**Hand-over after the visit to the catering dealer**

They supply small restaurants and canteen kitchens from a catalogue. They want a tabletop induction drum wok, so that one cook can mind several dishes at once. They expect to sell 600 a year, delivered ready to plug in. Their own fitters do the repairs with ordinary hand tools.

Ratings for the catalogue page:
- 5 kW at 220 V single phase, from a 32 A socket to IEC 60309.
- A pot 300 mm across, with powered turning and powered tilt.

What the kitchens need:
- The usual batch is 2.5 kg and the largest 4.5 kg. Food must be lifted and turned over, not just slid around. Turning speed must be adjustable, up to at least 35 rpm.
- The mouth comes up for loading. For serving, the pot empties itself into a round dish 330 mm across and 100 mm high that stands on the bench. Loading position to serving position takes 8 s at most.
- The place on the bench is 650 mm wide, 700 mm deep and 850 mm high. The machine must stay inside it in every position.
- Two people lift it into place, so 45 kg at most.
- There is steam, oil and spatter every day. It gets wiped down, never hosed. IP20 is enough.
- The pot's wall may reach 250 °C and no more.
- One obvious stop control must end heating and all movement. If the power fails, a full pot must stay where it is.
- The cook takes the pot out for washing, alone, with one hand tool.

How it is made and who supplies the parts is open. They asked to see how the dish, the pot's swing and the bench space fit together before anything else, because that is where they expect trouble.

# The design

**A straight pot that must hold 4.5 kg and still pour**

I start with the pot, because the brief fixes its 300 mm. I make it 270 mm deep inside. How much it holds depends on how far the mouth is raised: I estimate 3.0 litres at 30 degrees and 4.7 litres at 38, with 10 mm of freeboard. So the usual batch is stirred at 30 degrees and the largest at 38. Loading is easiest at 45. For serving I tip the mouth 50 degrees down: tan 50° is 1.19, so food with a friction of 0.8 still slides out. The tilt therefore covers 95 degrees.

The dish decides the base. Standing in front of a closed base, it would be out of the pot's reach, so I cut a bay 360 mm wide into the deck, open at the front. The dish then stands on the bench, with its rear edge about under the pivot. The pivot is 415 mm above the bench. The head's lowest corner swings on 276 mm, which leaves 139 mm over the bench and 39 mm over the dish's rim.

I could hang the head from the cabinet alone. Head, pot and batch come to about 24 kg by estimate, or 235 N, at 197 mm from the cabinet's wall. That puts 46 N·m into a sheet wall all day. A slim arm, 25 mm thick, on the other side turns this into about 120 N at each of two bearings. It costs little width, so the arm stays.

The pivot's place along the drum matters as much. At the shroud's rear edge, 125 mm further back, the head would hang on the drive with 235 × 0.125 = 29 N·m. I put the pivot where the head nearly balances, 40 mm below the drum's axis. The drive then mostly sees the food. Even with all 45 N at the pouring edge, 266 mm out, that is 12 N·m.

**Turning a hot pot over a fixed coil**

Food lies on the lowest wall, so only that wall needs heat. A coil that turned with the pot would need slip rings for the full power. A fixed saddle, 110 degrees of arc under the pot, needs none. It sits 9 mm from the wall: 5.5 mm of air and 3.5 mm of mica. The controller heats only while the pot turns, since a standing pot would scorch over the coil. An infrared thermometer reads a black band on the wall, where the wall comes up from the coil.

The pot has to be magnetic, so it is stainless 430, 1.5 mm thick. At 600 a year I have it spun over a mandrel, which avoids drawing dies. A 3 mm fin and a turned hub are welded in before the PTFE lining goes on.

The spindle carries the pot. Pot parts and batch make about 97 N, centred some 190 mm ahead of the front bearing. With 45 mm between two 6205 bearings, the front one takes 97 × 235 / 45 = 507 N, which is light for its size. Rigid rollers under the mouth would fight the pot, whose radius grows about 0.36 mm when it heats by 230 °C. I use two 608 bearings on a leaf spring at about 16 N each, which steady the mouth and follow it.

If the fin held the whole batch out at the wall, turning it would take 45 × 0.15 = 6.8 N·m. A 24 V worm gear motor of 75:1 gives 11 N·m at 40 rpm through a keyed 14 mm hollow shaft. The hub sits on a cone of 15 degrees a side, which doesn't lock, and a 6 mm cross pin drives it. One M8 screw holds the pot.

Spills run over the lip. I turn the lip down into a skirt that overlaps a collar on the shroud, and two drain slots let out whatever still gets in.

**Tilt, with the leads passing through the pivot**

The same gearbox with a planetary stage gives 10 rpm and 22 N·m. Straight on the pivot that is 60 degrees a second, which would throw the food. A 17-tooth pinion on a 68-tooth wheel brings it to 15 degrees a second and 22 × 4 × 0.95 = 84 N·m. That is far more than 12, so the controller backs off at about 35 N·m, an estimate to be tested. At the lip's far edge, 312 mm out, a trapped hand would then feel about 110 N, but 35 / 0.276 = 127 N at the head's lowest corner, and more nearer the pivot. What a hand may bear there, and so where the controller must back off, has to be settled before release. The worm locks itself and holds the head without power.

The leads settle the trunnion's size. Two coil leads, the cut-out's lead and an earth wire need a 13.5 mm way; motor, fan and sensor cables need one of 12 mm. Both run in a PTFE liner in a 30 mm bore, which makes the trunnion 40 mm outside. A free loop in the cabinet takes up the twist. Clips on welded studs keep the leads off the pot.

Welding pulls a sheet frame out of line, so the bearings are spherical plain ones that align themselves. The arm's side floats. A potentiometer ends normal travel and two limit switches back it up. Four degrees beyond the range, a hardened pin in the wheel meets the ends of a slot in a 4 mm plate.

**Sheet, bar and the order they go together**

Laser-cut and folded 304 suits 600 a year and daily wiping: 1 mm for the shroud and covers, 1.2 mm for cabinet and arm, 1.5 mm for deck and inner wall, 3 and 4 mm where bearings pull. Shafts and housings are turned. Motors, coil, inverter, 24 V supply, fans, screen and switchgear are bought.

Trunnions fixed to the head would stop it from going in between cabinet and arm. Mine are loose. The head is lowered with 3.5 mm to spare at each bearing housing, then the trunnions are pushed outward from inside and bolted. The tilt gears, their motor and most of the electrics follow through the cabinet's open side; the pot and the service panel come last. For repairs, two screws free the service panel. The head's terminals are reached through the mouth with the pot off, the coil's after two more screws.

Air enters the cabinet at the upper grille, is driven across the inverter and leaves by slots behind it. A fan in the motor cover blows into the head. Over each of the two inlets a mesh filter snaps onto a base that the fan's own screws hold. It stands out 10 mm, which stays within the base's rear edge and the head's swing.

**Against the brief**

- Supply: met; 5,000 / 220 = 23 A for the heat, and at most 26 A with the 24 V supply's 3.1 A, on a 32 A plug.
- Pot of 300 mm, powered turning and tilt: met.
- Batches: 2.5 kg should fit at 30 degrees if it packs to 2.5 / 3.0 = 0.83 kg a litre. 4.5 kg only just fits at 38, at 4.5 / 4.7 = 0.96, and a loose, leafy batch runs out of room before weight. It must go in by portions as it wilts, and be stirred higher, at up to 45 degrees, where more fits but the fin may lift less. To be tested.
- Lifting and turning over: 40 rpm against 35, adjusted by the controller through a MOSFET, met; how well the fin turns each food, to be tested.
- Loading to serving: 95 / 15 = 6.3 s against 8, which leaves 1.7 s for starting and stopping, met.
- Dish: it fits, with 39 mm over its rim. I estimate that the furthest food lands only 7 mm inside the dish's front edge, which is tight. To be tested with slippery food.
- Bench space: 576 mm wide over the screw heads, 607 mm deep over the head's whole swing (614 mm with the dish in place) and 726 mm high, against 650, 700 and 850, met.
- Mass: 36 kg by estimate, inside 45; to be weighed.
- IP20: the widest openings are 5 mm slots, too narrow for the 12 mm test finger, met with pot and panel fitted. With the pot out for washing the mouth is open, and the coil terminal's own cover alone would keep fingers off. A guard on two screws of its own therefore closes the terminal's front, and the leads leave it through slots with 1 mm to spare round them; to be tested. It is milled from glass-filled PPS, as steel round the coil's leads would heat up.
- Steam, oil and wiping: the bare stainless outside wipes clean. Through bare grilles the fans would draw greasy kitchen air onto the electronics, so both air inlets have stainless mesh filters, which come off by hand for washing. Grease that still reaches the electronics is to be tested; what the filters cost in cooling has to be measured.
- 250 °C: not met. The controller holds the band there, which is to be tested, but a greasy lens reads low. A separate limiter must then drop the contactor; how it senses the turning wall has to be worked out. The model below lacks this limiter, and its release waits for it.
- Stop: met. The button drops a contactor that cuts the heat and both motors, but with that alone the fans would run on. Its second contact therefore cuts the mains to the 24 V supply, which stops them all, the supply's own fan included. At an assumed efficiency of 0.85 and power factor of 0.6 the supply takes 350 / (0.85 × 0.6 × 220) = 3.1 A, on a contact for 6 A. How the contact bears the supply's inrush, and whether the coil stands the hot pot's heat without its fan, are to be tested. Once the button is released, the controller waits for a new start.
- Power failure: the tilt is met, as the food puts at most 12 / 4 = 3 N·m on a gearbox of 22 N·m that is bought as self-locking. That the spin worm holds the batch's 6.8 N·m isn't shown; its maker must confirm it before release.
- Pot removal: one bolt, 13 mm across flats, and about (97 - 45) / 9.81 = 5.3 kg to lift, met. It sits deep in the pot, so it takes a socket on an extension.
- Repairs: hand tools do, except that new bearings need a press. I therefore supply spare bearings as ready-pressed units that bolt in, at a higher price. One cover screw on the cabinet's side is reached only with the head tipped to serve.
- 600 a year: none of the pieces made for it needs a press tool, which saves tooling but doesn't show the output. The hours of welding and assembly per machine have to be worked out.

design.py (build123d, millimetres) builds the pieces and their assembly, and ends with product, the parts list, where each made piece names the folder of its shop programs. Its other words: bodies: what moves as one, the first standing still; joins: how the copies of a body hold; joints: a tree, each at 0 in the pose drawn; couples: gears, screws, belts and cables; followers: pushed along until they touch; cables: drawn only; order: each copy with the way it comes from, and how far; show: about six seconds of the product at work; carries: the load of its use; yearly: how many are made in a year; spec: the ratings, loads, sizes and flows of such a product; drives: what moves each axis; tools: tool points with their payload. Part 1 of 4:

FILE: design.py
"""Tabletop induction drum wok, 5 kW, with a pot of 300 mm, powered tilt and powered spin."""

import math

from build123d import *


# Stainless gauges
SKIN = 1  # shroud, motor cover, service panel
CASE = 1.2  # cabinet, arm
SHEET = 1.5  # deck, inner wall, pot
PLATE = 3
HEAVY = 4
SEAM = 0.2  # root gap of a butt weld
PLAY = 0.3  # of a pilot in a laser-cut hole
SLIP = 0.03  # off a shaft that slides into its hub
BORE_GRIP, BORE_EASE = 0.02, 0.015  # bearing seats: N7 in the tilt housings, H7 in the spindle's
SHAFT_GRIP, SHAFT_EASE = 0.01, 0.02  # k6 on the spindle, g6 on the trunnions
LEAD_IN = 0.5
CLEAR = {3: 3.4, 4: 4.5, 5: 5.5, 6: 6.6, 8: 9}  # clearance holes by thread
PITCH = {3: 0.5, 4: 0.7, 5: 0.8, 6: 1, 8: 1.25}
CLINCH = {3: (4.2, 6.3, 1.5), 4: (5.4, 7.9, 2), 5: (6.4, 8.7, 2)}  # clinch nuts: shank, body, height

# Base; the cabinet's outer side is x = 0 and its rear face y = 0
BASE_W = 570
BASE_REAR, BASE_FRONT = -16, 484
DECK_Z = 30
SKIRT_Z, LIP_Z = 3, 15.5
CUT_W, CUT_Y, CUT_R, CUT_ANGLE = 360, 242, 500, 19.5  # the bay for the dish
STIFFENER_Y, STIFFENER_W, STIFFENER_H = 175, 40, 22  # from the arm to the cabinet
FOOT_D, FOOT_H, FOOT_SEAT, FOOT_BRACKET = 30, 15, 4.2, 34
FOOT_INSET, FOOT_YS = 21.5, (22, 430)
FEET = [(x, y) for x in (FOOT_INSET - BASE_W, -FOOT_INSET) for y in FOOT_YS]

# Cabinet
CAB_W, CAB_H, CAB_D, CAB_LEAN, CAB_R = 150, 550, 450, 10, 20
CAB_X = -CAB_W / 2
WALL_X = SHEET - CAB_W  # inside of the inner wall
FRAME_W, SILL_Z = 20, 31.5
DOOR_GAP, DOOR_FOLD = 1, 10
DOOR_SCREW_IN, DOOR_SCREW_ZS = 48, (84, 488)
LUG_SIZE, LUG_BACK = (52, 36), 12
TONGUE_Y, TONGUE_ZS, TONGUE_SIZE = 22, (187, 373), (20, 50)
LEDGE_IN, REAR_LEDGE_ZS, FRONT_LEDGE_ZS, LEDGE_SIZE = 17, (98, 280, 462), (200, 370), (22, 120)  # they back the service panel
SILL_YS, SILL_H, SILL_FOOT = (30, 410), 8, 9  # the angle behind its lower fold
RATING_AT, RATING_SIZE, RATING_T = (265, 491), (98, 59), 0.5
LABEL_AT, LABEL_SIZE, LABEL_T = (-111, 309.5), (76, 45), 0.2
GRILLE_Z, GRILLE_RS, GRILLE_SLOT, GRILLE_SPOKE = 458.5, (24, 34, 44, 54), 5, 7
SPEAKER_Z, SPEAKER_PITCH, SOUND_HOLE, SOUND_PITCH, SOUND_ROWS = 361.5, 53, 4, 7.2, 5
SLOT_Z, SLOT_PITCH, SLOT_W = 86, 7.9, 4
SLOT_BANKS = [(-128, 33, 26), (-49.5, 27, 29), (-20, 27, 29)]  # x, length, rows
GLAND_Z, GLAND_D, CORD_D = 62, 25, 11.5  # M25 x 1.5
PLUG_AT, PLUG_TURN, PLUG_D, PLUG_L = (-600, -545), 213, 58, 150  # 32 A plug to IEC 60309
SCREEN_Z, SCREEN_CUT, SCREEN_BEZEL, SCREEN_HOLES, BEZEL_T = 428, (109, 177), (134, 204), (122, 192), 4
STOP_Z, SWITCH_Z, BUTTON_D = 280, 125, 22  # 22 mm control holes to IEC 60947-5-1
BUTTON_KEY = (3.2, 24.1)  # their key recess: width, and size over hole and recess

# Axes
PIVOT_Y, PIVOT_Z = 223, 415  # the head hangs nearly balanced, pours into the bay, and stays 100 clear of the deck
PIVOT_BELOW, PIVOT_ALONG = 40, 125  # from the drum's axis and from the shroud's rear edge
TILT = 21
LOAD_TILT, SERVE_TILT, OVERRUN = 45, -50, 4  # the range, and how far beyond it the hard stops lie
STIR_TILT = 38  # the pot holds the largest batch so; 30 is enough for the usual one of 2.5 kg
TILT_RANGE = (SERVE_TILT - TILT, LOAD_TILT - TILT)

# Arm
ARM_T, ARM_Y, ARM_KNEE, ARM_SLOPE = 25, 113, 92, 44
ARM_R, ARM_LEAN, SLEEVE_D, SLEEVE_WALL = 52, 8, 12.5, 3
ARM_TAB, ARM_TAB_YS = 20, (135, 300)  # they set the arm in the deck for welding
ARM_IN = ARM_T - 2 * CASE
DRUM_X = (ARM_T - BASE_W - CAB_W) / 2
HALF_SPAN = -CAB_W - DRUM_X

# Shroud and motor cover; z runs along the drum from the shroud's rear edge, y toward its flat bottom
SHROUD_R, SHROUD_FLAT, SHROUD_CORNER, SHROUD_L = 175, 204, 100, 347
COVER_GAP, COVER_L, COVER_TAPER, END_RIM, END_LAP = 1, 120, 54, 11, 7
COVER_END = -COVER_GAP - COVER_L
COVER_SLOPE = math.atan2(COVER_TAPER, COVER_L)
BAND_L, BAND_SCREW_Z, BAND_SCREW_X, BAND_SCREW_RISE = 15, 8, 45, 20
MOUTH_R, MOUTH_COLLAR = 156, 7  # the collar reaches in under the skirt of the pot's lip, and keeps spills out
BULKHEAD_Z, BULKHEAD_RIM, BULKHEAD_HUB, SPOKE_W = 16, 17, 56, 26
SIDE_CORNERS, SIDE_WINDOW, SIDE_WINDOW_AT = (35, 50), (34, 60), (-70, -12)  # the plates that carry the trunnions
DRAIN_X, DRAIN_Z, DRAIN_SIZE = 40, 23, (50, 5)  # at the lowest place of the raised head

# Pot and stirrer
POT_R, POT_DEPTH, POT_CORNER, POT_FLOOR = 150, 270, 70, 90
LIP_R, LIP_BEND = 168, 6.5
SKIRT_H, SKIRT_BEND = 9, 4.5  # the lip's drip edge
BLACK_BAND = (145, 195)  # matt stove paint round the pot, from its floor, which the thermometer reads
HUB_D, HUB_L, HUB_FLANGE, HUB_FLANGE_T, HUB_PILOT = 52, 34, 96, 5, 90
CONE_Z, CONE_ANGLE, BELL_D, BELL_L = 68, 15, 46, 6  # the hub's seat on the spindle, which doesn't lock, and the mouth that finds it
DRIVE_PIN, DRIVE_PIN_Z, DRIVE_PIN_HOLE, NOTCH_W, NOTCH_MOUTH, NOTCH_DEPTH = (6, 50), 63, 5.98, 6.2, 19, 12.5
CAP_D, CAP_T, CAP_HOLE, CAP_LAND, GASKET_D, GASKET_T, GASKET_ROOM = 50, 6, 8.5, 42, 48, 1.5, 1.2  # the land clamps the hub, and the gasket lies round it
CAP_BOLT, CAP_SEAL = (8, 20, 13, 8.1, 18, 1.2), (8.7, 14, 1)  # DIN 6921: thread, length, flats, head, flange and its edge; bonded seal
BLADE_W, BLADE_H, BLADE_START, BLADE_RAMP, BLADE_ROUND = 35, 225, 52, 15, 12

# Spindle, in two 6205 C3
SPIN_BEARING, SPIN_SEAL = (25, 52, 15), (30, 47, 7)
FRONT_BEARING_Z, BEARING_SPAN, END_FLOAT, SPACER_D = 28, 45, 0.3, 31
REAR_BEARING_Z = FRONT_BEARING_Z - BEARING_SPAN
COLLAR_Z = FRONT_BEARING_Z + SPIN_BEARING[2]
SPINDLE_STEP, SPINDLE_TAIL, SPINDLE_TIP, SPINDLE_TAP = -21, -78, 88, 14.5
SPIN_HOUSING_ZS, SPIN_HOUSING_D, SPIN_NOSE_D, SPIN_BOLT_R = (-24, 52), 92, 66, 40
TAP_DEPTH = 13  # of the M6 holes in housings and pillars

# Keys to DIN 6885: width, height, length, depth in the shaft, depth in the hub
MOTOR_KEY, WHEEL_KEY = (5, 5, 32, 3, 2.3), (8, 5, 28, 3.1, 2)  # the wheel's is a small low one, for its hollow shaft
# Circlips to DIN 471 and DIN 472: groove diameter, thickness, groove width, lug
SHAFT_CLIPS = {14: (13.4, 1, 1.1, 3.5), 25: (23.9, 1.2, 1.3, 4.4), 40: (37.5, 1.75, 1.85, 6)}
BORE_CLIPS = {52: (55, 2, 2.15, 6.7), 62: (65, 2, 2.15, 7.3)}

# Worm gear motors, one gearbox for both axes
BOX_D, BOX_T, BOX_PILOT, BOX_SHAFT, BOX_BORE, WORM_WHEEL = 68, 56, 52, 25, 14, (48, 16)
EAR_R, EAR_T, EAR_ANGLES = 40, 10, (0, 180, 270)
WORM_OFFSET, WORM_Z, WORM_D, MOTOR_D, MOTOR_FROM = 30, 30, 36, 58, 50
SPIN_MOTOR_L, TILT_MOTOR_L, PLANET_L, END_CAP_L = 100, 88, 30, 24

# Coil, thermometer, rollers and the head's terminals; angles count from the drum's bottom
LITZ_R, LITZ_D, TURNS, TURN_PITCH = 163, 5, 11, 6
COIL_ZS, COIL_ARC, FORMER_ZS, FORMER_ARC, FORMER_T = (134, 302), 55, (112, 311), 59, 3
POST_X, POST_ZS, POST_D, POST_TAP = 55, (120, 303), 12, 12
FERRITE, FERRITE_ANGLES, MICA_T, FORMER_RIM = (15, 5, 60), range(-50, 51, 25), 3.5, 4
TAIL_ANGLE, TAIL_R, TAIL_PITCH, TAIL_BOSS = -38, 174, 9, (28, 12, 16)  # where the winding and its cut-out leave the former
IR_ANGLE, IR_R, IR_Z = 66, 170, 260  # it reads the wall where the coil heats it most, as that comes up from the coil
IR_D, IR_NOSE, IR_BODY, IR_LEAD = 12, 10.5, (14, 14.5), 9.5
IR_BRACKET_W, IR_BRACKET_END, IR_BRACKET_FOOT, IR_SCREW_Y, IR_SCREW_PITCH = 38, 12, 3, 12, 22
BLOCK_R, BLOCK_SIZE, BLOCK_HOLES, BLOCK_PITCH, BLOCK_ROW, STRIP_PLUG = 102, (26, 56, 18), 70, 14, 6.5, (12, 12, 10)
BLOCK_SPOKES, HEAD_EARTH_R = (-60, -120), 160  # the coil's terminal block, the plug strip
GUARD_T, GUARD_W, GUARD_SPAN, GUARD_FOOT, GUARD_HOLES = 3, 12, 83, 9, 92  # it bridges the coil's terminal block and that block's screws
GUARD_LEADS, GUARD_ROOM = (3, 6, 6), 1  # the leads in each row of its slots, and the room round them
ROLLER, ROLLER_ANGLE, ROLLER_PLATE_Z, ROLLER_SHIM = (8, 22, 7), 25, 323, (8.1, 14, 1)
LEAF_W, LEAF_FOOT, LEAF_BEND, LEAF_EAR, LEAF_SET = 12, 40, 6, 18, 2  # each wing is bent LEAF_SET degrees further than it sits: 16 N at 7 N a mm
LEAF_BAR = (5, 20, LEAF_W, HEAVY)  # nut bar: thread, pitch of its holes, width, gauge
LEAF_Z = ROLLER_PLATE_Z + SHEET + LEAF_BEND
ROLLER_R = POT_R + SHEET + ROLLER[1] / 2 - SLIP  # they bear on the pot
ROLLERS = [(side * ROLLER_R * math.sin(math.radians(ROLLER_ANGLE)), ROLLER_R * math.cos(math.radians(ROLLER_ANGLE))) for side in (-1, 1)]

# Tilt bearings, two GE40 spherical plain bearings, which align themselves; z runs from the wall toward the head
TILT_BEARING, TILT_RING_W, TILT_SPHERE, TILT_SEAL = (40, 62, 28), 22, 53, (45, 55, 7)
TILT_HOUSING_D, TILT_HOUSING_L, TILT_PILOT, TILT_PILOT_L, TILT_BOLT_R, TILT_BEARING_Z = 98, 19, 70, 21.5, 43, -5.5
TRUNNION_BORE, TRUNNION_FLANGE, TRUNNION_BOLT_R, FLOAT = 30, 74, 30, 2
TRUNNION_SEAT = SHROUD_R - SKIN - HEAVY  # from the drum's axis
TRUNNION_NECK = HALF_SPAN - TRUNNION_SEAT - TILT_BEARING_Z - TILT_BEARING[2] / 2
LINER_GRIP, LINER_LIP, LINER_FLANGE = 0.08, 1, (36, 3)
WAYS = {"mains": (-7, 13.5), "signals": (7.75, 12)}  # through the liner: height over the axis, diameter

# Tilt drive; x forward and y up from the pivot, z from the inner wall toward the service panel
MODULE, WHEEL_TEETH, PINION_TEETH, BACKLASH = 2, 68, 17, 0.2
CENTRES = MODULE * (WHEEL_TEETH + PINION_TEETH) / 2
PINION_ANGLE, SENSOR_ANGLE, PIN_ANGLE = -25, 20, TILT
WHEEL_Z, WHEEL_W, WHEEL_L, WHEEL_HUB, WHEEL_NOSE = 22.5, 14, 30, 54, 48
WHEEL_NOSE_L = WHEEL_Z + SHEET + TILT_BEARING_Z - TILT_BEARING[2] / 2
WHEEL_HOLE_D, WHEEL_HOLE_R, WHEEL_HOLES = 25, 45, 8
PIN_D, PIN_HOLE, PIN_L, PIN_R, PIN_Z = 10, 9.97, 50, 56, 1
PINION_Z, PINION_W, PINION_NECK = 20.5, 18, 20
SENSOR_GEAR_Z, SENSOR_GEAR_W, SENSOR_HUB, SENSOR_HUB_L, SENSOR_SHAFT, SENSOR_BUSH, SENSOR_BUSH_L = 27.5, 8, 22, 10, 6, 10, 12
PILLAR_D, PILLAR_L, PILLAR_SPIGOT, PILLAR_SPIGOT_L = 14, 50, 10, 3.5
PILLARS = [(0, -86), (0, 86), (112, -76)]  # in the motor plate a round hole, a slot and a clearance hole
MOTOR_PLATE_Z, MOTOR_PLATE_T = HEAVY + PILLAR_L, 5
MOTOR_PLATE_BAY = 24
DRIVE_PLATE = [(-50, -28), (-12, -98), (124, -88), (124, -62), (72, 30), (12, 98), (-12, 98), (-50, 28)]
MOTOR_PLATE = [(-11, -98), (124, -88), (128, -28), (96, 40), (48, 52), (12, 98), (-11, 98), (-11, 72), (0, 56), (0, -56), (-11, -72)]
LIMIT_SIZE, LIMIT_HOLES = (27.8, 15.9, 10.3), [(-11.1, 5.15), (11.1, -5.15)]  # V3 switch
LIMIT_SETTING, LIMIT_SLOT, LIMIT_BAR = 2.5, 3.6, (3, math.dist(*LIMIT_HOLES), 8, PLATE)  # its slots, to each side and across; its nut bar
LEVER_HINGE, LEVER_L, LEVER_TILT, LEVER_ROLLER, LEVER_PRESS = (-11.5, 8.2), 25, 13, 4.8, 5

# Electrics; places on the inner wall are (y, z), on the deck (x, y)
FAN_S, FAN_T, FAN_PITCH, FAN_BORE, FAN_HUB = 120, 25, 105, 115.6, 42
FILTER_BASE, FILTER_WALL, FILTER_ROOM, FILTER_T, FILTER_CATCH = 2, 2, 6, 10, (20, 0.4, 1)  # the room takes the heads of the fan's screws
INVERTER_AT, SINK_SIZE, SINK_T, SINK_HOLES, INVERTER_POST = (105, 196), (150, 220), 6, (120, 202), 80
BAFFLE_Y, BAFFLE_W, BAFFLE_H, BAFFLE_FOOT, BAFFLE_Z = 184, 138, 170, 20, 215
BAFFLE_STUDS = [(BAFFLE_Y + 12, BAFFLE_Z + side * 74) for side in (-1, 1)]
SUPPLY_AT, SUPPLY_SIZE, SUPPLY_HOLES = (-78, 298), (215, 115, 30), (150, 50)
TERMINAL_AT, TERMINAL_PITCH, TERMINAL_HOLES, TERMINAL_SIZE = (CAB_X, 134), 14, 62, (32, 44, 18)
CLIP_Y, CLIP_T, CLIP_LINER, CLIP_W, CLIP_EYE = 96, 0.8, 0.75, 12, 5.7  # rubber-lined P-clips, as tightened
CLIP_POST, CLIP_POSTS = 100, {"mains": (178, 324), "signals": (178, 520)}  # they end the twist of the leads from the head
CLIP_BORES = {"mains": 13, "signals": CORD_D}
CLIP_STUD_D, CLIP_STUD_L, CLIP_STUD_TAP, CLIP_STUD_FLANGE = 7.1, 20, 7.5, (9, 1)  # ISO 13918 IT, M5; their clips keep the head's leads off the pot
HEAD_CLIP_BACK, BUNDLE_SPLAY = 38, 1  # from the trunnions' axis; the two bundles part by this angle each
THIN_LEAD_D, THIN_CLIP_SPOKE, THIN_CLIP_R, THIN_CLIP_Y = 4, 120, 85, 74  # the thermometer's lead, on the bulkhead and on the idle side plate
CONTACTOR_AT, CONTACTOR_SIZE, CONTACTOR_HOLES = (305, 108), (56, 48, 62), 68
FUSE_AT, FUSE_SIZE, FUSE_HOLES, EAR = (236, 108), (64, 40, 44), 58, 4
EARTH_AT, EARTH_STUD_L, HEAD_STUD_L, STUD_FLANGE, STUD_NECK = (150, 58), 16, 10, (6.5, 1), 2
BOARD_AT, BOARD_SIZE, BOARD_HOLES, BOARD_T, BOARD_POST = (95, 440), (160, 100), (150, 90), 1.6, 10
POWER, SIGNAL = (3.96, 8.5, 16), (2.5, 5.75, 10)  # JST VH and XH plugs: pitch, depth, height
PLUGS = {  # on the board: x, y, series, poles
    "supply": (-54, -40, POWER, 4), "pole": (-32, -40, POWER, 5), "tilt": (12, -40, POWER, 2), "spin": (44, -40, POWER, 2),
    "pulse": (60, -41, SIGNAL, 3), "head fan": (72, -28, SIGNAL, 2), "heat": (72, -14, SIGNAL, 5), "stop": (72, 0, SIGNAL, 2),
    "screen": (72, 18, SIGNAL, 4), "angle": (56, 41, SIGNAL, 3), "serve end": (41, 41, SIGNAL, 2), "load end": (28, 41, SIGNAL, 2),
    "contactor": (-40, 41, SIGNAL, 2), "top fan": (-72, 22, SIGNAL, 2), "inverter fan": (-72, 6, SIGNAL, 2), "inverter": (-72, -14, SIGNAL, 4)}
FIN_H, FIN_PITCH, FINS, INVERTER_BOARD_Z = 45, 12, 16, -12
INVERTER_ENDS = {"live": (36, -120), "neutral": (20, -120), "coil 1": (0, 122), "coil 2": (-16, 122), "cut-out": (18, 122), "control": (-36, 122)}
SPEAKER_D, SPEAKER_DEPTH, SPEAKER_FLANGE = 66, 35, 2
SCREEN_DEPTH, STOP_DEPTH, STOP_RISE, STOP_TRAVEL, SWITCH_SIZE, SWITCH_DEPTH, SWITCH_THROW = 18, 47, 39, 5, 48, 55, 60
RING_T, RING_L, RING_SLEEVE = 1, 22, 6.6
POT_BODY, POT_SHAFT_L = (22, 20), 28

# Heads of screws (diameter, height, drive) and nuts (across flats, height)
HEADS = {("ISO7045", 3): (5.6, 2.4, 3), ("ISO7045", 4): (8, 3.1, 4.4), ("ISO7045", 5): (9.5, 3.7, 4.9),
         ("ISO7380", 4): (7.6, 2.2, 2.5), ("ISO7380", 6): (10.5, 3.3, 4), ("ISO7380", 8): (14, 4.4, 5),
         ("ISO4762", 3): (5.5, 3, 2.5), ("ISO4762", 5): (8.5, 5, 4), ("ISO4762", 6): (10, 6, 5)}
NUTS = {3: (5.5, 2.4), 4: (7, 3.2), 5: (8, 4.7), 8: (13, 6), 10: (14, 2.5), 12: (17, 4), 22: (27, 6), 25: (32, 6)}
LOCK_NUTS = {3: 4, 4: 5, 8: 8}  # height with the locking collar
WASHER, STUD_WASHER, LOCK_WASHER = (6.4, 17, 3), (7.4, 14, 1.6), (5.3, 10, 0.6)

UP = (Align.CENTER, Align.CENTER, Align.MIN)
DOWN = (Align.CENTER, Align.CENTER, Align.MAX)
FLIP = Rot(180, 0, 0)


def polar(radius, angle):
    return radius * math.cos(math.radians(angle)), radius * math.sin(math.radians(angle))


def corners(width, height, at=(0, 0)):
    return [(at[0] + i * width / 2, at[1] + j * height / 2) for i in (-1, 1) for j in (-1, 1)]


def front_y(z, inset=0):
    """The cabinet's leaning front at a height, or a line that lies inset behind it."""
    return CAB_D - (z - DECK_Z) * math.tan(math.radians(CAB_LEAN)) - inset / math.cos(math.radians(CAB_LEAN))


# Frames in which the pieces are placed
SIDE = Plane.YZ.location
WALL = Pos(WALL_X, 0, 0) * SIDE
DRIVE = WALL * Pos(PIVOT_Y, PIVOT_Z)
REAR = Pos(CAB_X, 0, 0) * Rot(90, 0, 0)
DRUM = Pos(DRUM_X, PIVOT_Y, PIVOT_Z) * Rot(TILT - 90, 0, 0) * Pos(0, -PIVOT_BELOW, -PIVOT_ALONG)


def on_front(z):
    """The outside of the cabinet's front at a height: z out of it, y up along it."""
    return Pos(CAB_X, front_y(z), z) * Rot(CAB_LEAN - 90, 0, 180)


def on_bottom(x, z):
    """The outside of the shroud's flat bottom, in the drum's frame: z out of it."""
    return Pos(x, SHROUD_FLAT, z) * Rot(-90, 0, 0)


def lever_roller():
    """The middle of a limit switch's roller, in the switch's frame."""
    return (Pos(*LEVER_HINGE) * Rot(0, 0, LEVER_TILT) * Pos(LEVER_L, 1.2 + LEVER_ROLLER / 2)).position


def stop_angle(end):
    """Where the stop pin stands at the hard stop beyond serving (0) or loading (1)."""
    return PIN_ANGLE + TILT_RANGE[end] + (OVERRUN if end else -OVERRUN)


def limit_place(end):
    """A limit switch under the motor plate; the stop pin meets its roller head on, and presses it furthest at the hard stop."""
    ahead = (PIN_D + LEVER_ROLLER) / 2 - LEVER_PRESS
    return Rot(0, 0, stop_angle(end)) * Pos(PIN_R, 0, -LIMIT_SIZE[2] / 2) * Rot(180 * end, 0, 0) * Pos(0, -ahead) * Pos(-lever_roller())


def cone_r(z):
    """The radius of the pot's seat, at a place along the drum."""
    return SPIN_SEAL[0] / 2 - (z - CONE_Z) * math.tan(math.radians(CONE_ANGLE))


def clip_r(bore):
    return bore / 2 + CLIP_LINER + CLIP_T


DOOR_SCREWS = [(front_y(z, DOOR_SCREW_IN), z) for z in DOOR_SCREW_ZS]
FAN_HOLES = corners(FAN_PITCH, FAN_PITCH)
TILT_BOLTS = [polar(TILT_BOLT_R, angle) for angle in range(45, 360, 90)]
TRUNNION_BOLTS = [polar(TRUNNION_BOLT_R, angle) for angle in range(-135, 136, 45)]  # the gap, where the leads pass, clocks the trunnion
ON_SIDES = [Pos(side * SHROUD_R, PIVOT_BELOW, PIVOT_ALONG) * Rot(180, 90, 0) * Rot(0 if side > 0 else 180, 0, 0) for side in (1, -1)]
SPIN_BOLTS = [polar(SPIN_BOLT_R, angle) for angle in range(45, 360, 90)]
EARS = [polar(EAR_R, angle) for angle in EAR_ANGLES]
SPIN_BOX = Pos(0, 0, SPIN_HOUSING_ZS[0]) * FLIP * Rot(0, 0, 90)  # its motor hangs into the bulge of the cover
PINION_AT, SENSOR_AT = polar(CENTRES, PINION_ANGLE), polar(CENTRES, SENSOR_ANGLE)
ON_PINION = Pos(*PINION_AT) * Rot(0, 0, 90)  # the tilt motor hangs down
TILT_EARS = [tuple((ON_PINION * Pos(*at)).position)[:2] for at in EARS]
LIMIT_SCREWS = [[tuple((limit_place(end) * Pos(*hole)).position)[:2] for hole in LIMIT_HOLES] for end in (0, 1)]
BAND_SCREWS = [on_bottom(x, BAND_SCREW_Z) for x in (-BAND_SCREW_X, BAND_SCREW_X)] + [
    Rot(0, 0, angle) * Pos(SHROUD_R, 0, BAND_SCREW_Z) * Rot(0, 90, 0) for angle in (180 + BAND_SCREW_RISE, -BAND_SCREW_RISE)]
COIL_SCREWS = [on_bottom(x, z) for x in (-POST_X, POST_X) for z in POST_ZS]
ROLLER_SCREWS = [on_bottom(side * LEAF_BAR[1] / 2, LEAF_Z + LEAF_W / 2) for side in (-1, 1)]
IR_SEAT = Rot(0, 0, IR_ANGLE) * Pos(0, IR_R + SHEET, IR_Z) * Rot(90, 0, 0)  # z points at the pot
IR_SCREWS = [Pos(-SHROUD_R, IR_SCREW_Y, IR_Z + side * IR_SCREW_PITCH / 2) * Rot(0, -90, 0) for side in (-1, 1)]
COIL_TAILS = Rot(0, 0, TAIL_ANGLE) * Pos(0, TAIL_R, FORMER_ZS[0])
BLOCKS = [Rot(0, 0, angle) * Pos(0, BLOCK_R, BULKHEAD_Z + PLATE) for angle in BLOCK_SPOKES]
BLOCK_SCREWS = [tuple((block * Pos(0, side * BLOCK_HOLES / 2)).position)[:2] for block in BLOCKS for side in (-1, 1)]
BLOCK_YS = [(k - 1.5) * BLOCK_PITCH for k in range(4)]
GUARD_SCREWS = [tuple((BLOCKS[0] * Pos(0, side * GUARD_HOLES / 2)).position)[:2] for side in (-1, 1)]
INVERTER_STUDS = corners(*SINK_HOLES, INVERTER_AT)
GEAR_STUDS = [(CONTACTOR_AT[0], CONTACTOR_AT[1] + side * CONTACTOR_HOLES / 2) for side in (-1, 1)] + [(FUSE_AT[0], FUSE_AT[1] + side * FUSE_HOLES / 2) for side in (-1, 1)]
TERMINAL_STUDS = [(TERMINAL_AT[0] + side * TERMINAL_HOLES / 2, TERMINAL_AT[1]) for side in (-1, 1)]
CLIP_SCREW = (CAB_X + clip_r(CORD_D) + CLIP_EYE, CLIP_Y)
SUPPLY_SCREWS = corners(*SUPPLY_HOLES[::-1], SUPPLY_AT)
BOARD_SCREWS = [(i * BOARD_HOLES[0] / 2, j * BOARD_HOLES[1] / 2) for i in (-1, 0, 1) for j in (-1, 1)]
BOARD_POSTS = [(BOARD_AT[0] - y, BOARD_AT[1] + x) for x, y in BOARD_SCREWS]  # the board stands upright


# Sketches that several pieces share

def strip(points, gauge, radius, side=Side.RIGHT):
    """The section of a bent strip: points follow one face, and the metal lies to that side of them."""
    with BuildSketch() as section:
        with BuildLine():
            FilletPolyline(*points, radius=radius)
            offset(amount=gauge, side=side)
        make_face()
    return section.sketch


def bounded(points, radius):
    """The area inside a strip with these points, closed between its ends."""
    with BuildSketch() as area:
        with BuildLine():
            FilletPolyline(*points, radius=radius)
            Line(points[-1], points[0])
        make_face()
    return area.sketch


def rounded(points, radius):
    with BuildSketch() as area:
        with BuildLine():
            FilletPolyline(*points, radius=radius, close=True)
        make_face()
    return area.sketch


def grille(turn):
    """Four rings of three arc slots."""
    with BuildSketch() as slots:
        for radius in GRILLE_RS:
            spoke = math.degrees(math.asin((GRILLE_SPOKE + GRILLE_SLOT) / 2 / radius))
            for start in range(turn, turn + 360, 120):
                SlotArc(Edge.make_circle(radius, start_angle=start + spoke, end_angle=start + 120 - spoke), GRILLE_SLOT)
        with Locations(*FAN_HOLES):
            Circle(CLEAR[4] / 2)
    return slots.sketch


def head_outline(inset):
    """The head's section: a round top, straight sides and a flat bottom."""
    half, flat = SHROUD_R - inset, SHROUD_FLAT - inset
    with BuildSketch() as area:
        with BuildLine():
            FilletPolyline((-half, 0), (-half, flat), (half, flat), (half, 0), radius=SHROUD_CORNER - inset)
            ThreePointArc((half, 0), (0, -half), (-half, 0))
        make_face()
    return area.sketch


def stepped(steps, end, inside=False, edge=LEAD_IN, toothed=None):
    """The (r, z) line of a shaft or bore from (diameter, where it starts); corners that stand out are chamfered, but for those of the toothed step."""
    way, line = -1 if inside else 1, []
    for k, (d, start) in enumerate(steps):
        stop = steps[k + 1][1] if k + 1 < len(steps) else end
        first = k != toothed and (k == 0 or way * (d - steps[k - 1][0]) > 0)
        last = k != toothed and (k + 1 == len(steps) or way * (d - steps[k + 1][0]) > 0)
        line += [(d / 2 - way * edge, start), (d / 2, start + edge)] if first else [(d / 2, start)]
        line += [(d / 2, stop - edge), (d / 2 - way * edge, stop)] if last else [(d / 2, stop)]
    return line


def half_section(outside, inside=None):
    inside = inside or [(0, outside[0][1]), (0, outside[-1][1])]
    with BuildSketch(Plane.XZ) as section:
        Polygon(*outside, *inside[::-1], align=None)
    return section.sketch


def tapped(d, depth):
    """A blind tapped hole that goes down from z = 0, with its drilled run-out."""
    core, drilled = (d - PITCH[d]) / 2, depth + 3 * PITCH[d]
    with BuildPart() as hole:
        revolve(half_section([(0.01, -drilled - core * math.tan(math.radians(20))), (core, -drilled), (core, -depth), (d / 2, -depth), (d / 2, 0)]), Axis.Z)
    return hole.part


def key_seat(key, d, z):
    """The plane of a keyway's floor, on the +x side of a shaft."""
    return Plane((d / 2 - key[3], 0, z), x_dir=(0, 0, 1), z_dir=(1, 0, 0))


def hub_keyway(key, d):
    with BuildSketch() as way:
        Rectangle(d / 2 + key[4], key[0], align=(Align.MIN, Align.CENTER))
    return way.sketch


def gear_outline(teeth):
    """Involute spur teeth of 20 degrees, one of them on +x."""
    pitch = MODULE * teeth / 2
    base, root, tip = pitch * math.cos(math.radians(20)), pitch - 1.25 * MODULE, pitch + MODULE

    def half(r):
        pressure = math.acos(min(base / r, 1))
        involute = math.tan(math.radians(20)) - math.radians(20) - math.tan(pressure) + pressure
        return math.degrees((math.pi * MODULE / 2 - BACKLASH) / 2 / pitch + involute)

    low = max(base, root + 0.2 * MODULE)
    radii, foot = [low, (low + tip) / 2, tip], half(low) + math.degrees(0.2 * MODULE / root)
    with BuildLine() as tooth:
        for side in (-1, 1):
            ThreePointArc(*[polar(r, side * half(r)) for r in radii])
            Line(polar(low, side * half(low)), polar(root, side * foot))
        ThreePointArc(*[polar(tip, side * half(tip)) for side in (-1, 0, 1)])
        ThreePointArc(*[polar(root, angle) for angle in (foot, 180 / teeth, 360 / teeth - foot)])
    with BuildSketch() as gear:
        make_face([edge.rotate(Axis.Z, k * 360 / teeth) for k in range(teeth) for edge in tooth.edges()])
    return gear.sketch


def meshed(angle):
    """How far a pinion at this angle is turned, so that it meshes with the wheel as drawn."""
    return angle + 180 + ((angle - PIN_ANGLE) * WHEEL_TEETH + 180) / PINION_TEETH


# Base

BASE_LINE = [(BASE_REAR, SKIRT_Z), (BASE_REAR, LIP_Z), (-CASE, DECK_Z), (CAB_D + CASE, DECK_Z), (BASE_FRONT, LIP_Z), (BASE_FRONT, SKIRT_Z)]
CUT_LINE = [(DRUM_X - CUT_W / 2, BASE_FRONT + 1), (DRUM_X - CUT_W / 2, CUT_Y), (DRUM_X, CUT_Y - CUT_W / 2 * math.tan(math.radians(CUT_ANGLE))),
            (DRUM_X + CUT_W / 2, CUT_Y), (DRUM_X + CUT_W / 2, BASE_FRONT + 1)]
CUT_RADII = [SHEET, CUT_R, SHEET]


def make_deck():
    with BuildPart() as deck:
        extrude(Plane.YZ.offset(-CASE) * strip(BASE_LINE, SHEET, 2 * SHEET), BASE_W - 2 * CASE, dir=(-1, 0, 0))
        with BuildSketch():
            add(bounded(CUT_LINE, CUT_RADII))
            with Locations(*[(ARM_T - CASE / 2 - BASE_W, y) for y in ARM_TAB_YS]):
                Rectangle(CASE + PLAY, ARM_TAB + PLAY)
            with Locations(*SUPPLY_SCREWS):
                Circle(CLEAR[4] / 2)
            with Locations(*TERMINAL_STUDS):
                Circle(4 / 2)
            with Locations(CLIP_SCREW):
                Circle(CLINCH[5][0] / 2)
        extrude(amount=DECK_Z, mode=Mode.SUBTRACT)
    return deck.part


def make_bay_wall():
    under_deck = bounded(BASE_LINE, 2 * SHEET) - strip(BASE_LINE, SHEET, 2 * SHEET)
    with BuildPart() as wall:
        extrude(strip(CUT_LINE, CASE, CUT_RADII), DECK_Z, dir=(0, 0, 1))
        extrude(Plane.YZ * under_deck, BASE_W, dir=(-1, 0, 0), mode=Mode.INTERSECT)
    return wall.part


def make_base_side():
    with BuildPart() as side:
        extrude(bounded(BASE_LINE, 2 * SHEET), CASE, dir=(0, 0, 1))
    return side.part


def make_stiffener():
    with BuildPart() as channel:
        section = strip([(-STIFFENER_W / 2, 0), (-STIFFENER_W / 2, -STIFFENER_H), (STIFFENER_W / 2, -STIFFENER_H), (STIFFENER_W / 2, 0)], CASE, 2 * CASE, Side.LEFT)
        extrude(Plane.YZ * section, BASE_W / 2 - 5, both=True)
    return channel.part


def make_foot_bracket():
    half, rise = FOOT_BRACKET / 2, DECK_Z - SHEET - FOOT_H
    with BuildPart() as bracket:
        extrude(Plane.YZ * strip([(-half, rise), (-half, 0), (half, 0), (half, rise)], SHEET, 2 * SHEET, Side.LEFT), FOOT_D / 2, both=True)
        Hole(CLINCH[5][0] / 2)
    return bracket.part


# Cabinet

CAB_LINE = [(0, DECK_Z), (0, CAB_H), (front_y(CAB_H), CAB_H), (CAB_D, DECK_Z)]


def door_outline(inset):
    rear, low, high = FRAME_W + inset, SILL_Z + inset, CAB_H - FRAME_W - inset
    return [(rear, low), (front_y(low, rear), low), (front_y(high, rear), high), (rear, high)]


def make_cabinet_wrap():
    with BuildPart() as wrap:
        extrude(Plane.YZ.offset(-CASE) * strip(CAB_LINE, CASE, CAB_R), CAB_W - CASE - SHEET, dir=(-1, 0, 0))
        with BuildSketch(Plane(REAR)):
            with Locations((0, GRILLE_Z)):
                add(grille(0))
            with Locations(Location((0, SPEAKER_Z), 45)):
                with GridLocations(SOUND_PITCH, SOUND_PITCH, SOUND_ROWS, SOUND_ROWS):
                    Circle(SOUND_HOLE / 2)
            with Locations(*corners(SPEAKER_PITCH, SPEAKER_PITCH, (0, SPEAKER_Z))):
                Circle(CLEAR[3] / 2)
            for x, length, rows in SLOT_BANKS:
                with Locations(*[(x - CAB_X, SLOT_Z + row * SLOT_PITCH) for row in range(rows)]):
                    SlotOverall(length, SLOT_W)
            with Locations((0, GLAND_Z)):
                Circle(GLAND_D / 2 + 0.1)
        extrude(amount=-CASE, mode=Mode.SUBTRACT)
        with BuildSketch(Plane(on_front(SCREEN_Z))):
            RectangleRounded(*SCREEN_CUT, 2)
            with Locations(*corners(*SCREEN_HOLES)):
                Circle(CLINCH[3][0] / 2)
        with BuildSketch(Plane(on_front(STOP_Z)), Plane(on_front(SWITCH_Z))):
            Circle((BUTTON_D + PLAY) / 2)
            Rectangle(BUTTON_KEY[0], BUTTON_KEY[1] - (BUTTON_D + PLAY) / 2, align=(Align.CENTER, Align.MIN))
        extrude(amount=-CASE, mode=Mode.SUBTRACT)
    return wrap.part


def make_inner_wall():
    with BuildPart() as wall:
        with BuildSketch():
            add(bounded(CAB_LINE, CAB_R))
            with Locations((PIVOT_Y, PIVOT_Z)):
                Circle(TILT_PILOT / 2 + PLAY, mode=Mode.SUBTRACT)
                with Locations(*TILT_BOLTS, *PILLARS):
                    Circle(CLEAR[6] / 2, mode=Mode.SUBTRACT)
            for d, places in ((5, [*INVERTER_STUDS, *CLIP_POSTS.values()]), (4, [*BAFFLE_STUDS, *GEAR_STUDS]), (CLINCH[3][0], BOARD_POSTS)):
                with Locations(*places):
                    Circle(d / 2, mode=Mode.SUBTRACT)  # clinch studs and standoffs
        extrude(amount=SHEET, dir=(0, 0, -1))
    return wall.part


def make_side_frame():
    with BuildPart() as frame:
        extrude(bounded(BASE_LINE, 2 * SHEET), CASE, dir=(0, 0, -1))
        extrude(bounded(CAB_LINE, CAB_R), CASE, dir=(0, 0, -1))
        extrude(rounded(door_outline(0), DOOR_GAP), CASE, dir=(0, 0, -1), mode=Mode.SUBTRACT)
    return frame.part


def make_door_lug():
    with BuildPart() as lug:
        with BuildSketch():
            with Locations((LUG_SIZE[0] / 2 - LUG_BACK, 0)):
                RectangleRounded(*LUG_SIZE, 4)
            Circle(CLINCH[4][0] / 2, mode=Mode.SUBTRACT)
        extrude(amount=-CASE)
    return lug.part


def make_service_panel():
    outline = door_outline(DOOR_GAP)
    low, high = outline[0][1], outline[2][1]
    with BuildPart() as panel:
        extrude(Plane.YZ * strip([(low, -DOOR_FOLD), (low, 0), (high, 0), (high, -DOOR_FOLD)], SKIN, 2 * SKIN), CAB_D, dir=(1, 0, 0))
        with BuildSketch():
            Polygon(*outline, align=None)
            with Locations(*DOOR_SCREWS):
                Circle(CLEAR[4] / 2, mode=Mode.SUBTRACT)
        extrude(amount=-DOOR_FOLD, mode=Mode.INTERSECT)
    return panel.part


def make_panel_tongue():
    with BuildPart() as tongue:
        with BuildSketch():
            RectangleRounded(*TONGUE_SIZE, 4)
        extrude(amount=-SKIN)
    return tongue.part


def make_panel_ledge():
    with BuildPart() as ledge:
        with BuildSketch():
            RectangleRounded(*LEDGE_SIZE, 4)
        extrude(amount=-CASE)
    return ledge.part


def make_sill_angle():
    with BuildPart() as angle:
        extrude(Plane.XZ * strip([(0, SILL_H), (0, 0), (SILL_FOOT, 0)], CASE, 2 * CASE, Side.LEFT), SILL_YS[1] - SILL_YS[0], dir=(0, 1, 0))
    return angle.part


def make_rating_plate():
    with BuildPart() as plate:
        with BuildSketch():
            RectangleRounded(*RATING_SIZE, 2)
        extrude(amount=RATING_T)
    return plate.part


def make_fan_baffle():
    with BuildPart() as baffle:
        extrude(strip([(0, BAFFLE_FOOT), (0, 0), (BAFFLE_W, 0)], CASE, 2 * CASE, Side.LEFT), BAFFLE_H / 2, both=True)
        with BuildSketch(Plane.XZ):
            with Locations((CAB_X - WALL_X, 0)):
                Circle(FAN_BORE / 2)
                with Locations(*FAN_HOLES):
                    Circle(CLEAR[4] / 2)
        with BuildSketch(Plane.YZ):
            with Locations(*[(y - BAFFLE_Y, z - BAFFLE_Z) for y, z in BAFFLE_STUDS]):
                Circle(CLEAR[4] / 2)
        extrude(amount=CASE, both=True, mode=Mode.SUBTRACT)
    return baffle.part


# Arm, about the pivot

def arm_line():
    """From the rear foot over the knee and up the post, to where its leaning front would meet it, and down."""
    run, knee, foot = PIVOT_Y - ARM_Y, ARM_KNEE - PIVOT_Z, DECK_Z - PIVOT_Z
    slope, lean = math.radians(ARM_SLOPE), math.radians(ARM_LEAN)
    return [(-run, foot), (-run, knee), (-ARM_R, knee + (run - ARM_R) * math.tan(slope)), (-ARM_R, ARM_R / math.tan(lean / 2)), (ARM_R / math.cos(lean) - foot * math.tan(lean), foot)]


ARM_RADII = [2 * CASE, CASE, ARM_R]


def make_outer_cheek():
    with BuildPart() as cheek:
        extrude(bounded(arm_line(), ARM_RADII), CASE, dir=(0, 0, 1))
        with Locations(*TILT_BOLTS):
            Hole(CLEAR[6] / 2)
    return cheek.part


def make_inner_cheek():
    with BuildPart() as cheek:
        add(make_outer_cheek())
        with Locations(*[(y - PIVOT_Y, DECK_Z - PIVOT_Z) for y in ARM_TAB_YS]):
            Box(ARM_TAB, 2 * SHEET, CASE, align=UP)
        Hole((TILT_PILOT + PLAY) / 2)
    return cheek.part


def make_arm_edge():
    with BuildPart() as edge:
        extrude(strip(arm_line(), CASE, ARM_RADII), ARM_IN, dir=(0, 0, 1))
    return edge.part


def make_arm_sleeve():
    with BuildPart() as sleeve:
        Cylinder(SLEEVE_D / 2, ARM_IN, align=UP)
        Hole(SLEEVE_D / 2 - SLEEVE_WALL)
    return sleeve.part


# Tilt bearings and drive

TILT_HOUSING_OUTSIDE = stepped([(TILT_PILOT, -TILT_PILOT_L), (TILT_HOUSING_D, 0)], TILT_HOUSING_L)
TILT_SEAT = TILT_BEARING[1] - BORE_GRIP
TILT_HOUSING_BORE = stepped([(TILT_SEAT, -TILT_PILOT_L), (TILT_SEAL[1], TILT_BEARING_Z + TILT_RING_W / 2)], TILT_HOUSING_L, inside=True)
TILT_CLIP_Z, JOURNAL = TILT_BEARING_Z - TILT_RING_W / 2, TILT_BEARING[0] - SHAFT_EASE
WHEEL_CLIP_Z = TRUNNION_NECK + TILT_BEARING[2] + WHEEL_L
WHEEL_KEY_Z, TRUNNION_END = WHEEL_CLIP_Z - WHEEL_L / 2, WHEEL_CLIP_Z + 6
DRIVE_TRUNNION = stepped([(TRUNNION_FLANGE, -HEAVY), (TILT_SEAL[0], 0), (JOURNAL, TRUNNION_NECK)], TRUNNION_END)
IDLE_TRUNNION = stepped([(TRUNNION_FLANGE, -HEAVY), (TILT_SEAL[0], 0), (JOURNAL, TRUNNION_NECK - FLOAT)], TRUNNION_NECK + TILT_BEARING[2] + FLOAT)
LINER_ZS = (-HEAVY - LINER_LIP, TRUNNION_END + LINER_FLANGE[1])
LINER_OUTSIDE = stepped([(TRUNNION_BORE + LINER_GRIP, LINER_ZS[0]), (LINER_FLANGE[0], TRUNNION_END)], LINER_ZS[1], edge=0.3)
WHEEL_OUTSIDE = stepped([(WHEEL_NOSE, -WHEEL_NOSE_L), (MODULE * (WHEEL_TEETH + 2), 0), (WHEEL_HUB, WHEEL_W)], WHEEL_L - WHEEL_NOSE_L, toothed=1)
WHEEL_BORE = stepped([(TILT_BEARING[0] + SLIP, -WHEEL_NOSE_L)], WHEEL_L - WHEEL_NOSE_L, inside=True)
WHEEL_WINDOWS = [polar(WHEEL_HOLE_R, k * 360 / WHEEL_HOLES) for k in range(1, WHEEL_HOLES)]
PINION_SHOULDER = MOTOR_PLATE_Z + MOTOR_PLATE_T - PINION_Z
PINION_OUTSIDE = stepped([(MODULE * (PINION_TEETH + 2), 0), (PINION_NECK, PINION_W), (BOX_BORE - SLIP, PINION_SHOULDER)], PINION_SHOULDER + BOX_T + 4, toothed=0)
SENSOR_GEAR_OUTSIDE = stepped([(MODULE * (PINION_TEETH + 2), 0), (SENSOR_HUB, SENSOR_GEAR_W)], SENSOR_GEAR_W + SENSOR_HUB_L, toothed=0)
SENSOR_SCREW_Z = SENSOR_GEAR_W + SENSOR_HUB_L / 2
PILLAR_OUTSIDE = stepped([(PILLAR_SPIGOT - SLIP, -PILLAR_SPIGOT_L), (PILLAR_D, 0), (PILLAR_SPIGOT - SLIP, PILLAR_L)], PILLAR_L + PILLAR_SPIGOT_L, edge=0.3)


def trunnion_bore(outside):
    return stepped([(TRUNNION_BORE, outside[0][1])], outside[-1][1], inside=True, edge=1)


def groove(d, clip, z):
    """The section of a circlip's groove in a shaft or bore of diameter d, from z upward."""
    with BuildSketch(Plane.XZ) as section:
        with Locations(((d + clip[0]) / 4, z + clip[2] / 2)):
            Rectangle(abs(d - clip[0]) / 2, clip[2])
    return section.sketch


def make_tilt_housing():
    clip = BORE_CLIPS[TILT_BEARING[1]]
    with BuildPart() as housing:
        revolve(half_section(TILT_HOUSING_OUTSIDE, TILT_HOUSING_BORE), Axis.Z)
        revolve(groove(TILT_SEAT, clip, TILT_CLIP_Z - clip[2]), Axis.Z, mode=Mode.SUBTRACT)
        with Locations(*[Pos(*at) * FLIP for at in TILT_BOLTS]):
            add(tapped(6, TAP_DEPTH), mode=Mode.SUBTRACT)
    return housing.part


def make_drive_trunnion():
    d = TILT_BEARING[0]
    with BuildPart() as trunnion:
        revolve(half_section(DRIVE_TRUNNION, trunnion_bore(DRIVE_TRUNNION)), Axis.Z)
        revolve(groove(d, SHAFT_CLIPS[d], WHEEL_CLIP_Z), Axis.Z, mode=Mode.SUBTRACT)
        with BuildSketch(key_seat(WHEEL_KEY, d, WHEEL_KEY_Z)):
            SlotOverall(WHEEL_KEY[2], WHEEL_KEY[0])
        extrude(amount=WHEEL_KEY[1], mode=Mode.SUBTRACT)
        with Locations(*TRUNNION_BOLTS):
            Hole(CLEAR[5] / 2)
    return trunnion.part


def make_idle_trunnion():
    with BuildPart() as trunnion:
        revolve(half_section(IDLE_TRUNNION, trunnion_bore(IDLE_TRUNNION)), Axis.Z)
        with Locations(*TRUNNION_BOLTS):
            Hole(CLEAR[5] / 2)
    return trunnion.part


def make_trunnion_liner():
    """It keeps the leads off the steel, and those at mains voltage from the others."""
    with BuildPart() as liner:
        revolve(half_section(LINER_OUTSIDE), Axis.Z)
        for y, d in WAYS.values():
            with Locations((0, y)):
                add(revolve(half_section(stepped([(d, LINER_ZS[0])], LINER_ZS[1], inside=True)), Axis.Z, mode=Mode.PRIVATE), mode=Mode.SUBTRACT)
    return liner.part


def make_drive_plate():
    width = PIN_D + 1
    short = math.degrees((width - PIN_D) / 2 / PIN_R)
    with BuildPart() as plate:
        with BuildSketch():
            add(rounded(DRIVE_PLATE, 10))
            Circle((TILT_PILOT + PLAY) / 2, mode=Mode.SUBTRACT)
            arc = Edge.make_circle(PIN_R, start_angle=stop_angle(0) + short, end_angle=stop_angle(1) - short)
            SlotArc(arc, width, mode=Mode.SUBTRACT)  # its ends are the hard stops
        extrude(amount=HEAVY, dir=(0, 0, 1))
        with Locations(*TILT_BOLTS):
            Hole(CLEAR[6] / 2)
        with Locations(*PILLARS):
            Hole(PILLAR_SPIGOT / 2)
    return plate.part


def make_pillar():
    with BuildPart() as pillar:
        revolve(half_section(PILLAR_OUTSIDE), Axis.Z)
        with Locations(Pos(0, 0, PILLAR_L + PILLAR_SPIGOT_L), Pos(0, 0, -PILLAR_SPIGOT_L) * FLIP):
            add(tapped(6, TAP_DEPTH), mode=Mode.SUBTRACT)
    return pillar.part


def make_motor_plate():
    with BuildPart() as plate:
        with BuildSketch():
            add(rounded(MOTOR_PLATE, 8))
            Circle(MOTOR_PLATE_BAY, mode=Mode.SUBTRACT)
            with Locations(PILLARS[1]):
                SlotCenterToCenter(2, PILLAR_SPIGOT + SEAM, rotation=90, mode=Mode.SUBTRACT)
            for end, screws in enumerate(LIMIT_SCREWS):
                with Locations(*screws):
                    SlotCenterToCenter(2 * LIMIT_SETTING, LIMIT_SLOT, rotation=stop_angle(end) + 90, mode=Mode.SUBTRACT)
        extrude(amount=MOTOR_PLATE_T)
        for d, places in ((BOX_PILOT + PLAY, [PINION_AT]), (SENSOR_BUSH + PLAY, [SENSOR_AT]), (PILLAR_SPIGOT, PILLARS[:1]), (PILLAR_SPIGOT + 1, PILLARS[2:])):
            with Locations(*places):
                Hole(d / 2)
        with Locations(*TILT_EARS):
            Hole(6 / 2)  # M6
    return plate.part


def nut_bar(d, pitch, width, gauge):
    """A bar with two tapped holes."""
    with BuildPart() as bar:
        with BuildSketch():
            SlotCenterToCenter(pitch, width)
            with GridLocations(pitch, 0, 2, 1):
                Circle(d / 2, mode=Mode.SUBTRACT)
        extrude(amount=gauge)
    return bar.part


def make_limit_bar():
    return nut_bar(*LIMIT_BAR)


def make_tilt_wheel():
    with BuildPart() as wheel:
        extrude(gear_outline(WHEEL_TEETH), WHEEL_W, dir=(0, 0, 1))
        revolve(half_section([(r, z) for r, z in WHEEL_OUTSIDE if r <= WHEEL_HUB / 2]), Axis.Z)
        revolve(half_section(WHEEL_BORE), Axis.Z, mode=Mode.SUBTRACT)
        extrude(hub_keyway(WHEEL_KEY, TILT_BEARING[0]), WHEEL_L, both=True, mode=Mode.SUBTRACT)
        with Locations(*WHEEL_WINDOWS):
            Hole(WHEEL_HOLE_D / 2)
        with Locations((PIN_R, 0)):
            Hole(PIN_HOLE / 2)
    return wheel.part


def make_pinion_shaft():
    with BuildPart() as shaft:
        extrude(gear_outline(PINION_TEETH), PINION_W, dir=(0, 0, 1))
        revolve(half_section(PINION_OUTSIDE[2:]), Axis.Z)
        revolve(groove(BOX_BORE, SHAFT_CLIPS[BOX_BORE], PINION_SHOULDER + BOX_T), Axis.Z, mode=Mode.SUBTRACT)
        with BuildSketch(key_seat(MOTOR_KEY, BOX_BORE, PINION_SHOULDER + BOX_T / 2)):
            SlotOverall(MOTOR_KEY[2], MOTOR_KEY[0])
        extrude(amount=MOTOR_KEY[1], mode=Mode.SUBTRACT)
    return shaft.part

def make_sensor_gear():
    with BuildPart() as gear:
        extrude(gear_outline(PINION_TEETH), SENSOR_GEAR_W, dir=(0, 0, 1))
        revolve(half_section(SENSOR_GEAR_OUTSIDE[2:]), Axis.Z)
        Hole(SENSOR_SHAFT / 2)
        with Locations(Pos(0, 0, SENSOR_SCREW_Z) * Rot(0, 90, 0)):
            Cylinder(4 / 2, SENSOR_HUB, align=UP, mode=Mode.SUBTRACT)  # M4
    return gear.part


# Head, in the drum's frame

def hoop(inset):
    """A ring of skin with a butt seam in the middle of its flat bottom."""
    with BuildSketch() as ring:
        add(head_outline(inset))
        add(head_outline(inset + SKIN), mode=Mode.SUBTRACT)
        Rectangle(SEAM, SHROUD_FLAT + 1, align=(Align.CENTER, Align.MIN), mode=Mode.SUBTRACT)
    return ring.sketch


def make_shroud():
    trunnion_screws = [side * Pos(*at) for side in ON_SIDES for at in TRUNNION_BOLTS]
    with BuildPart() as shroud:
        extrude(hoop(0), SHROUD_L, dir=(0, 0, 1))
        for d, places in ((CLEAR[4], BAND_SCREWS + IR_SCREWS), (CLEAR[5], COIL_SCREWS + ROLLER_SCREWS + trunnion_screws), (TILT_SEAL[0] + 1, ON_SIDES)):
            with Locations(*places):
                Cylinder(d / 2, 4 * SKIN, mode=Mode.SUBTRACT)
        with BuildSketch(*[Plane(on_bottom(side * DRAIN_X, DRAIN_Z)) for side in (-1, 1)]):
            SlotOverall(*DRAIN_SIZE)
        extrude(amount=-SKIN, mode=Mode.SUBTRACT)
    return shroud.part


def make_front_ring():
    with BuildPart() as ring:
        extrude(head_outline(SKIN), SKIN, dir=(0, 0, -1))
        Hole(MOUTH_R + SKIN)
    return ring.part


def make_mouth_collar():
    with BuildPart() as collar:
        with BuildSketch(Plane.XZ.rotated((0, 0, 90 + math.degrees(SEAM / 2 / MOUTH_R)))):
            Polygon((MOUTH_R, -SKIN), (MOUTH_R + SKIN, -SKIN), (MOUTH_R + SKIN, MOUTH_COLLAR), (MOUTH_R, MOUTH_COLLAR), align=None)
        revolve(axis=Axis.Z, revolution_arc=360 - math.degrees(SEAM / MOUTH_R))
    return collar.part


def make_bulkhead():
    with BuildSketch() as windows:
        add(head_outline(BULKHEAD_RIM))
        Circle(BULKHEAD_HUB, mode=Mode.SUBTRACT)
        for angle in (0, 60, 120):
            Rectangle(SPOKE_W, 4 * SHROUD_R, rotation=angle, mode=Mode.SUBTRACT)
        fillet([v for v in windows.vertices() if min(abs(abs(v.X * math.cos(a) + v.Y * math.sin(a)) - SPOKE_W / 2) for a in map(math.radians, (0, 60, 120))) < 0.01], 8)
    with BuildPart() as bulkhead:
        extrude(head_outline(SKIN), PLATE, dir=(0, 0, 1))
        extrude(windows.sketch, PLATE, both=True, mode=Mode.SUBTRACT)
        Hole((SPIN_NOSE_D + PLAY) / 2)
        with Locations(*SPIN_BOLTS):
            Hole(CLEAR[6] / 2)
        with Locations(*BLOCK_SCREWS, *GUARD_SCREWS):
            Hole(4 / 2)  # M4
    return bulkhead.part


def make_side_plate():
    """It lines the shroud's straight side from the bulkhead; x runs along the drum from the pivot, y upward."""
    rear, front = BULKHEAD_Z + PLATE - PIVOT_ALONG, PIVOT_BELOW
    top, bottom = PIVOT_BELOW, PIVOT_BELOW + SHROUD_CORNER - SHROUD_FLAT
    with BuildPart() as plate:
        with BuildSketch():
            add(bounded([(rear, top), (front, top), (front, bottom), (rear, bottom)], list(SIDE_CORNERS)))
            with Locations(SIDE_WINDOW_AT):
                RectangleRounded(*SIDE_WINDOW, 10, mode=Mode.SUBTRACT)
        extrude(amount=HEAVY, dir=(0, 0, 1))
        Hole((TILT_SEAL[0] + PLAY) / 2)
        with Locations(*TRUNNION_BOLTS):
            Hole(5 / 2)  # M5
    return plate.part


def make_cover_cone():
    inward, onward = SKIN * math.cos(COVER_SLOPE), SKIN * math.sin(COVER_SLOPE)
    wide, narrow = SHROUD_FLAT, SHROUD_FLAT - COVER_TAPER
    side, drop = SHROUD_R - SHROUD_CORNER, SHROUD_FLAT - SHROUD_CORNER

    def wall(plane, centre):
        """The leaning wall's section, moved in by centre from its place at the flat bottom."""
        with BuildSketch(plane) as section:
            Polygon((narrow - centre, COVER_END), (wide - centre, -COVER_GAP), (wide - centre - inward, onward - COVER_GAP), (narrow - centre - inward, COVER_END + onward), align=None)
        return section.sketch

    with BuildPart() as cone:
        extrude(wall(Plane.YZ.offset(SEAM / 2), 0), side - SEAM / 2, dir=(1, 0, 0))
        revolve(wall(Plane((side, drop, 0), (1, 0, 0), (0, -1, 0)), drop), Axis((side, drop, 0), (0, 0, 1)), 90)
        extrude(wall(Plane.XZ, SHROUD_FLAT - SHROUD_R), drop, dir=(0, 1, 0))
        revolve(wall(Plane.XZ, SHROUD_FLAT - SHROUD_R), -Axis.Z, 90)
        mirror(about=Plane.YZ)
    return cone.part


def make_cover_band():
    start = (SKIN / math.cos(COVER_SLOPE) - SKIN - PLAY) / math.tan(COVER_SLOPE) - COVER_GAP  # where it meets the cone
    with BuildPart() as band:
        extrude(Pos(0, 0, start) * hoop(SKIN + PLAY), BAND_L - start, dir=(0, 0, 1))
        with Locations(*BAND_SCREWS):
            Cylinder(CLINCH[4][0] / 2, 8 * SKIN, mode=Mode.SUBTRACT)
    return band.part


def make_end_ring():
    with BuildPart() as ring:
        extrude(head_outline(COVER_TAPER), SKIN, dir=(0, 0, -1))
        extrude(head_outline(COVER_TAPER + END_RIM), SKIN, dir=(0, 0, -1), mode=Mode.SUBTRACT)
    return ring.part


def make_end_plate():
    with BuildPart() as plate:
        extrude(head_outline(COVER_TAPER + END_RIM - END_LAP), SKIN, dir=(0, 0, 1))
        extrude(grille(90), SKIN, both=True, mode=Mode.SUBTRACT)
    return plate.part


def make_terminal_guard():
    """It stands over the coil's terminal on two feet; the leads lie in slots that are open to its sides."""
    height, reach = BLOCK_SIZE[2] + GUARD_T, BLOCK_SIZE[0] / 2
    with BuildPart() as guard:
        Box(GUARD_W, GUARD_SPAN + 2 * GUARD_FOOT, height, align=UP)
        Box(BLOCK_SIZE[0], BLOCK_SIZE[1], height, align=UP)
        Box(BLOCK_SIZE[0], GUARD_SPAN, BLOCK_SIZE[2], align=UP, mode=Mode.SUBTRACT)
        with BuildSketch():
            for y, d in zip(BLOCK_YS[1:], GUARD_LEADS):
                with Locations(*[(side * (BLOCK_ROW + reach / 2), y) for side in (-1, 1)]):
                    SlotCenterToCenter(reach, d + 2 * GUARD_ROOM)
        extrude(amount=height, mode=Mode.SUBTRACT)
        with Locations(*[(0, side * GUARD_HOLES / 2) for side in (-1, 1)]):
            Hole(CLEAR[4] / 2)
    return guard.part


def make_roller_bracket():
    """A leaf spring: a foot on the shroud's floor, and two wings with an ear for a roller each."""
    floor, angle = SHROUD_FLAT - SKIN, math.radians(ROLLER_ANGLE)
    wing = LEAF_FOOT / 2 * math.sin(angle) + floor * math.cos(angle)  # from the drum's axis
    x, y, _ = (Rot(0, 0, -ROLLER_ANGLE) * Pos(LEAF_EAR / 2, wing)).position
    with BuildPart() as ear:
        extrude(Plane.YZ * strip([(ROLLER_R, 0), (wing, 0), (wing, LEAF_Z - ROLLER_PLATE_Z + 1)], SHEET, LEAF_BEND + SHEET, Side.LEFT), LEAF_EAR / 2, both=True)
        with Locations((0, ROLLER_R)):
            Cylinder(LEAF_EAR / 2, SHEET, align=UP)
            Hole(ROLLER[0] / 2 + 0.1)
    with BuildPart() as bracket:
        section = strip([(-x, y), (-LEAF_FOOT / 2, floor), (LEAF_FOOT / 2, floor), (x, y)], SHEET, LEAF_BEND + SHEET)
        extrude(Pos(0, 0, LEAF_Z - ROLLER_PLATE_Z) * section, LEAF_W, dir=(0, 0, 1))
        with Locations(Rot(0, 0, ROLLER_ANGLE), Rot(0, 0, -ROLLER_ANGLE)):
            add(ear.part)
        with Locations(*[Pos(0, 0, -ROLLER_PLATE_Z) * place for place in ROLLER_SCREWS]):
            Cylinder(CLEAR[5] / 2, 6 * SHEET, mode=Mode.SUBTRACT)
    return bracket.part


def make_bracket_bar():
    return nut_bar(*LEAF_BAR)
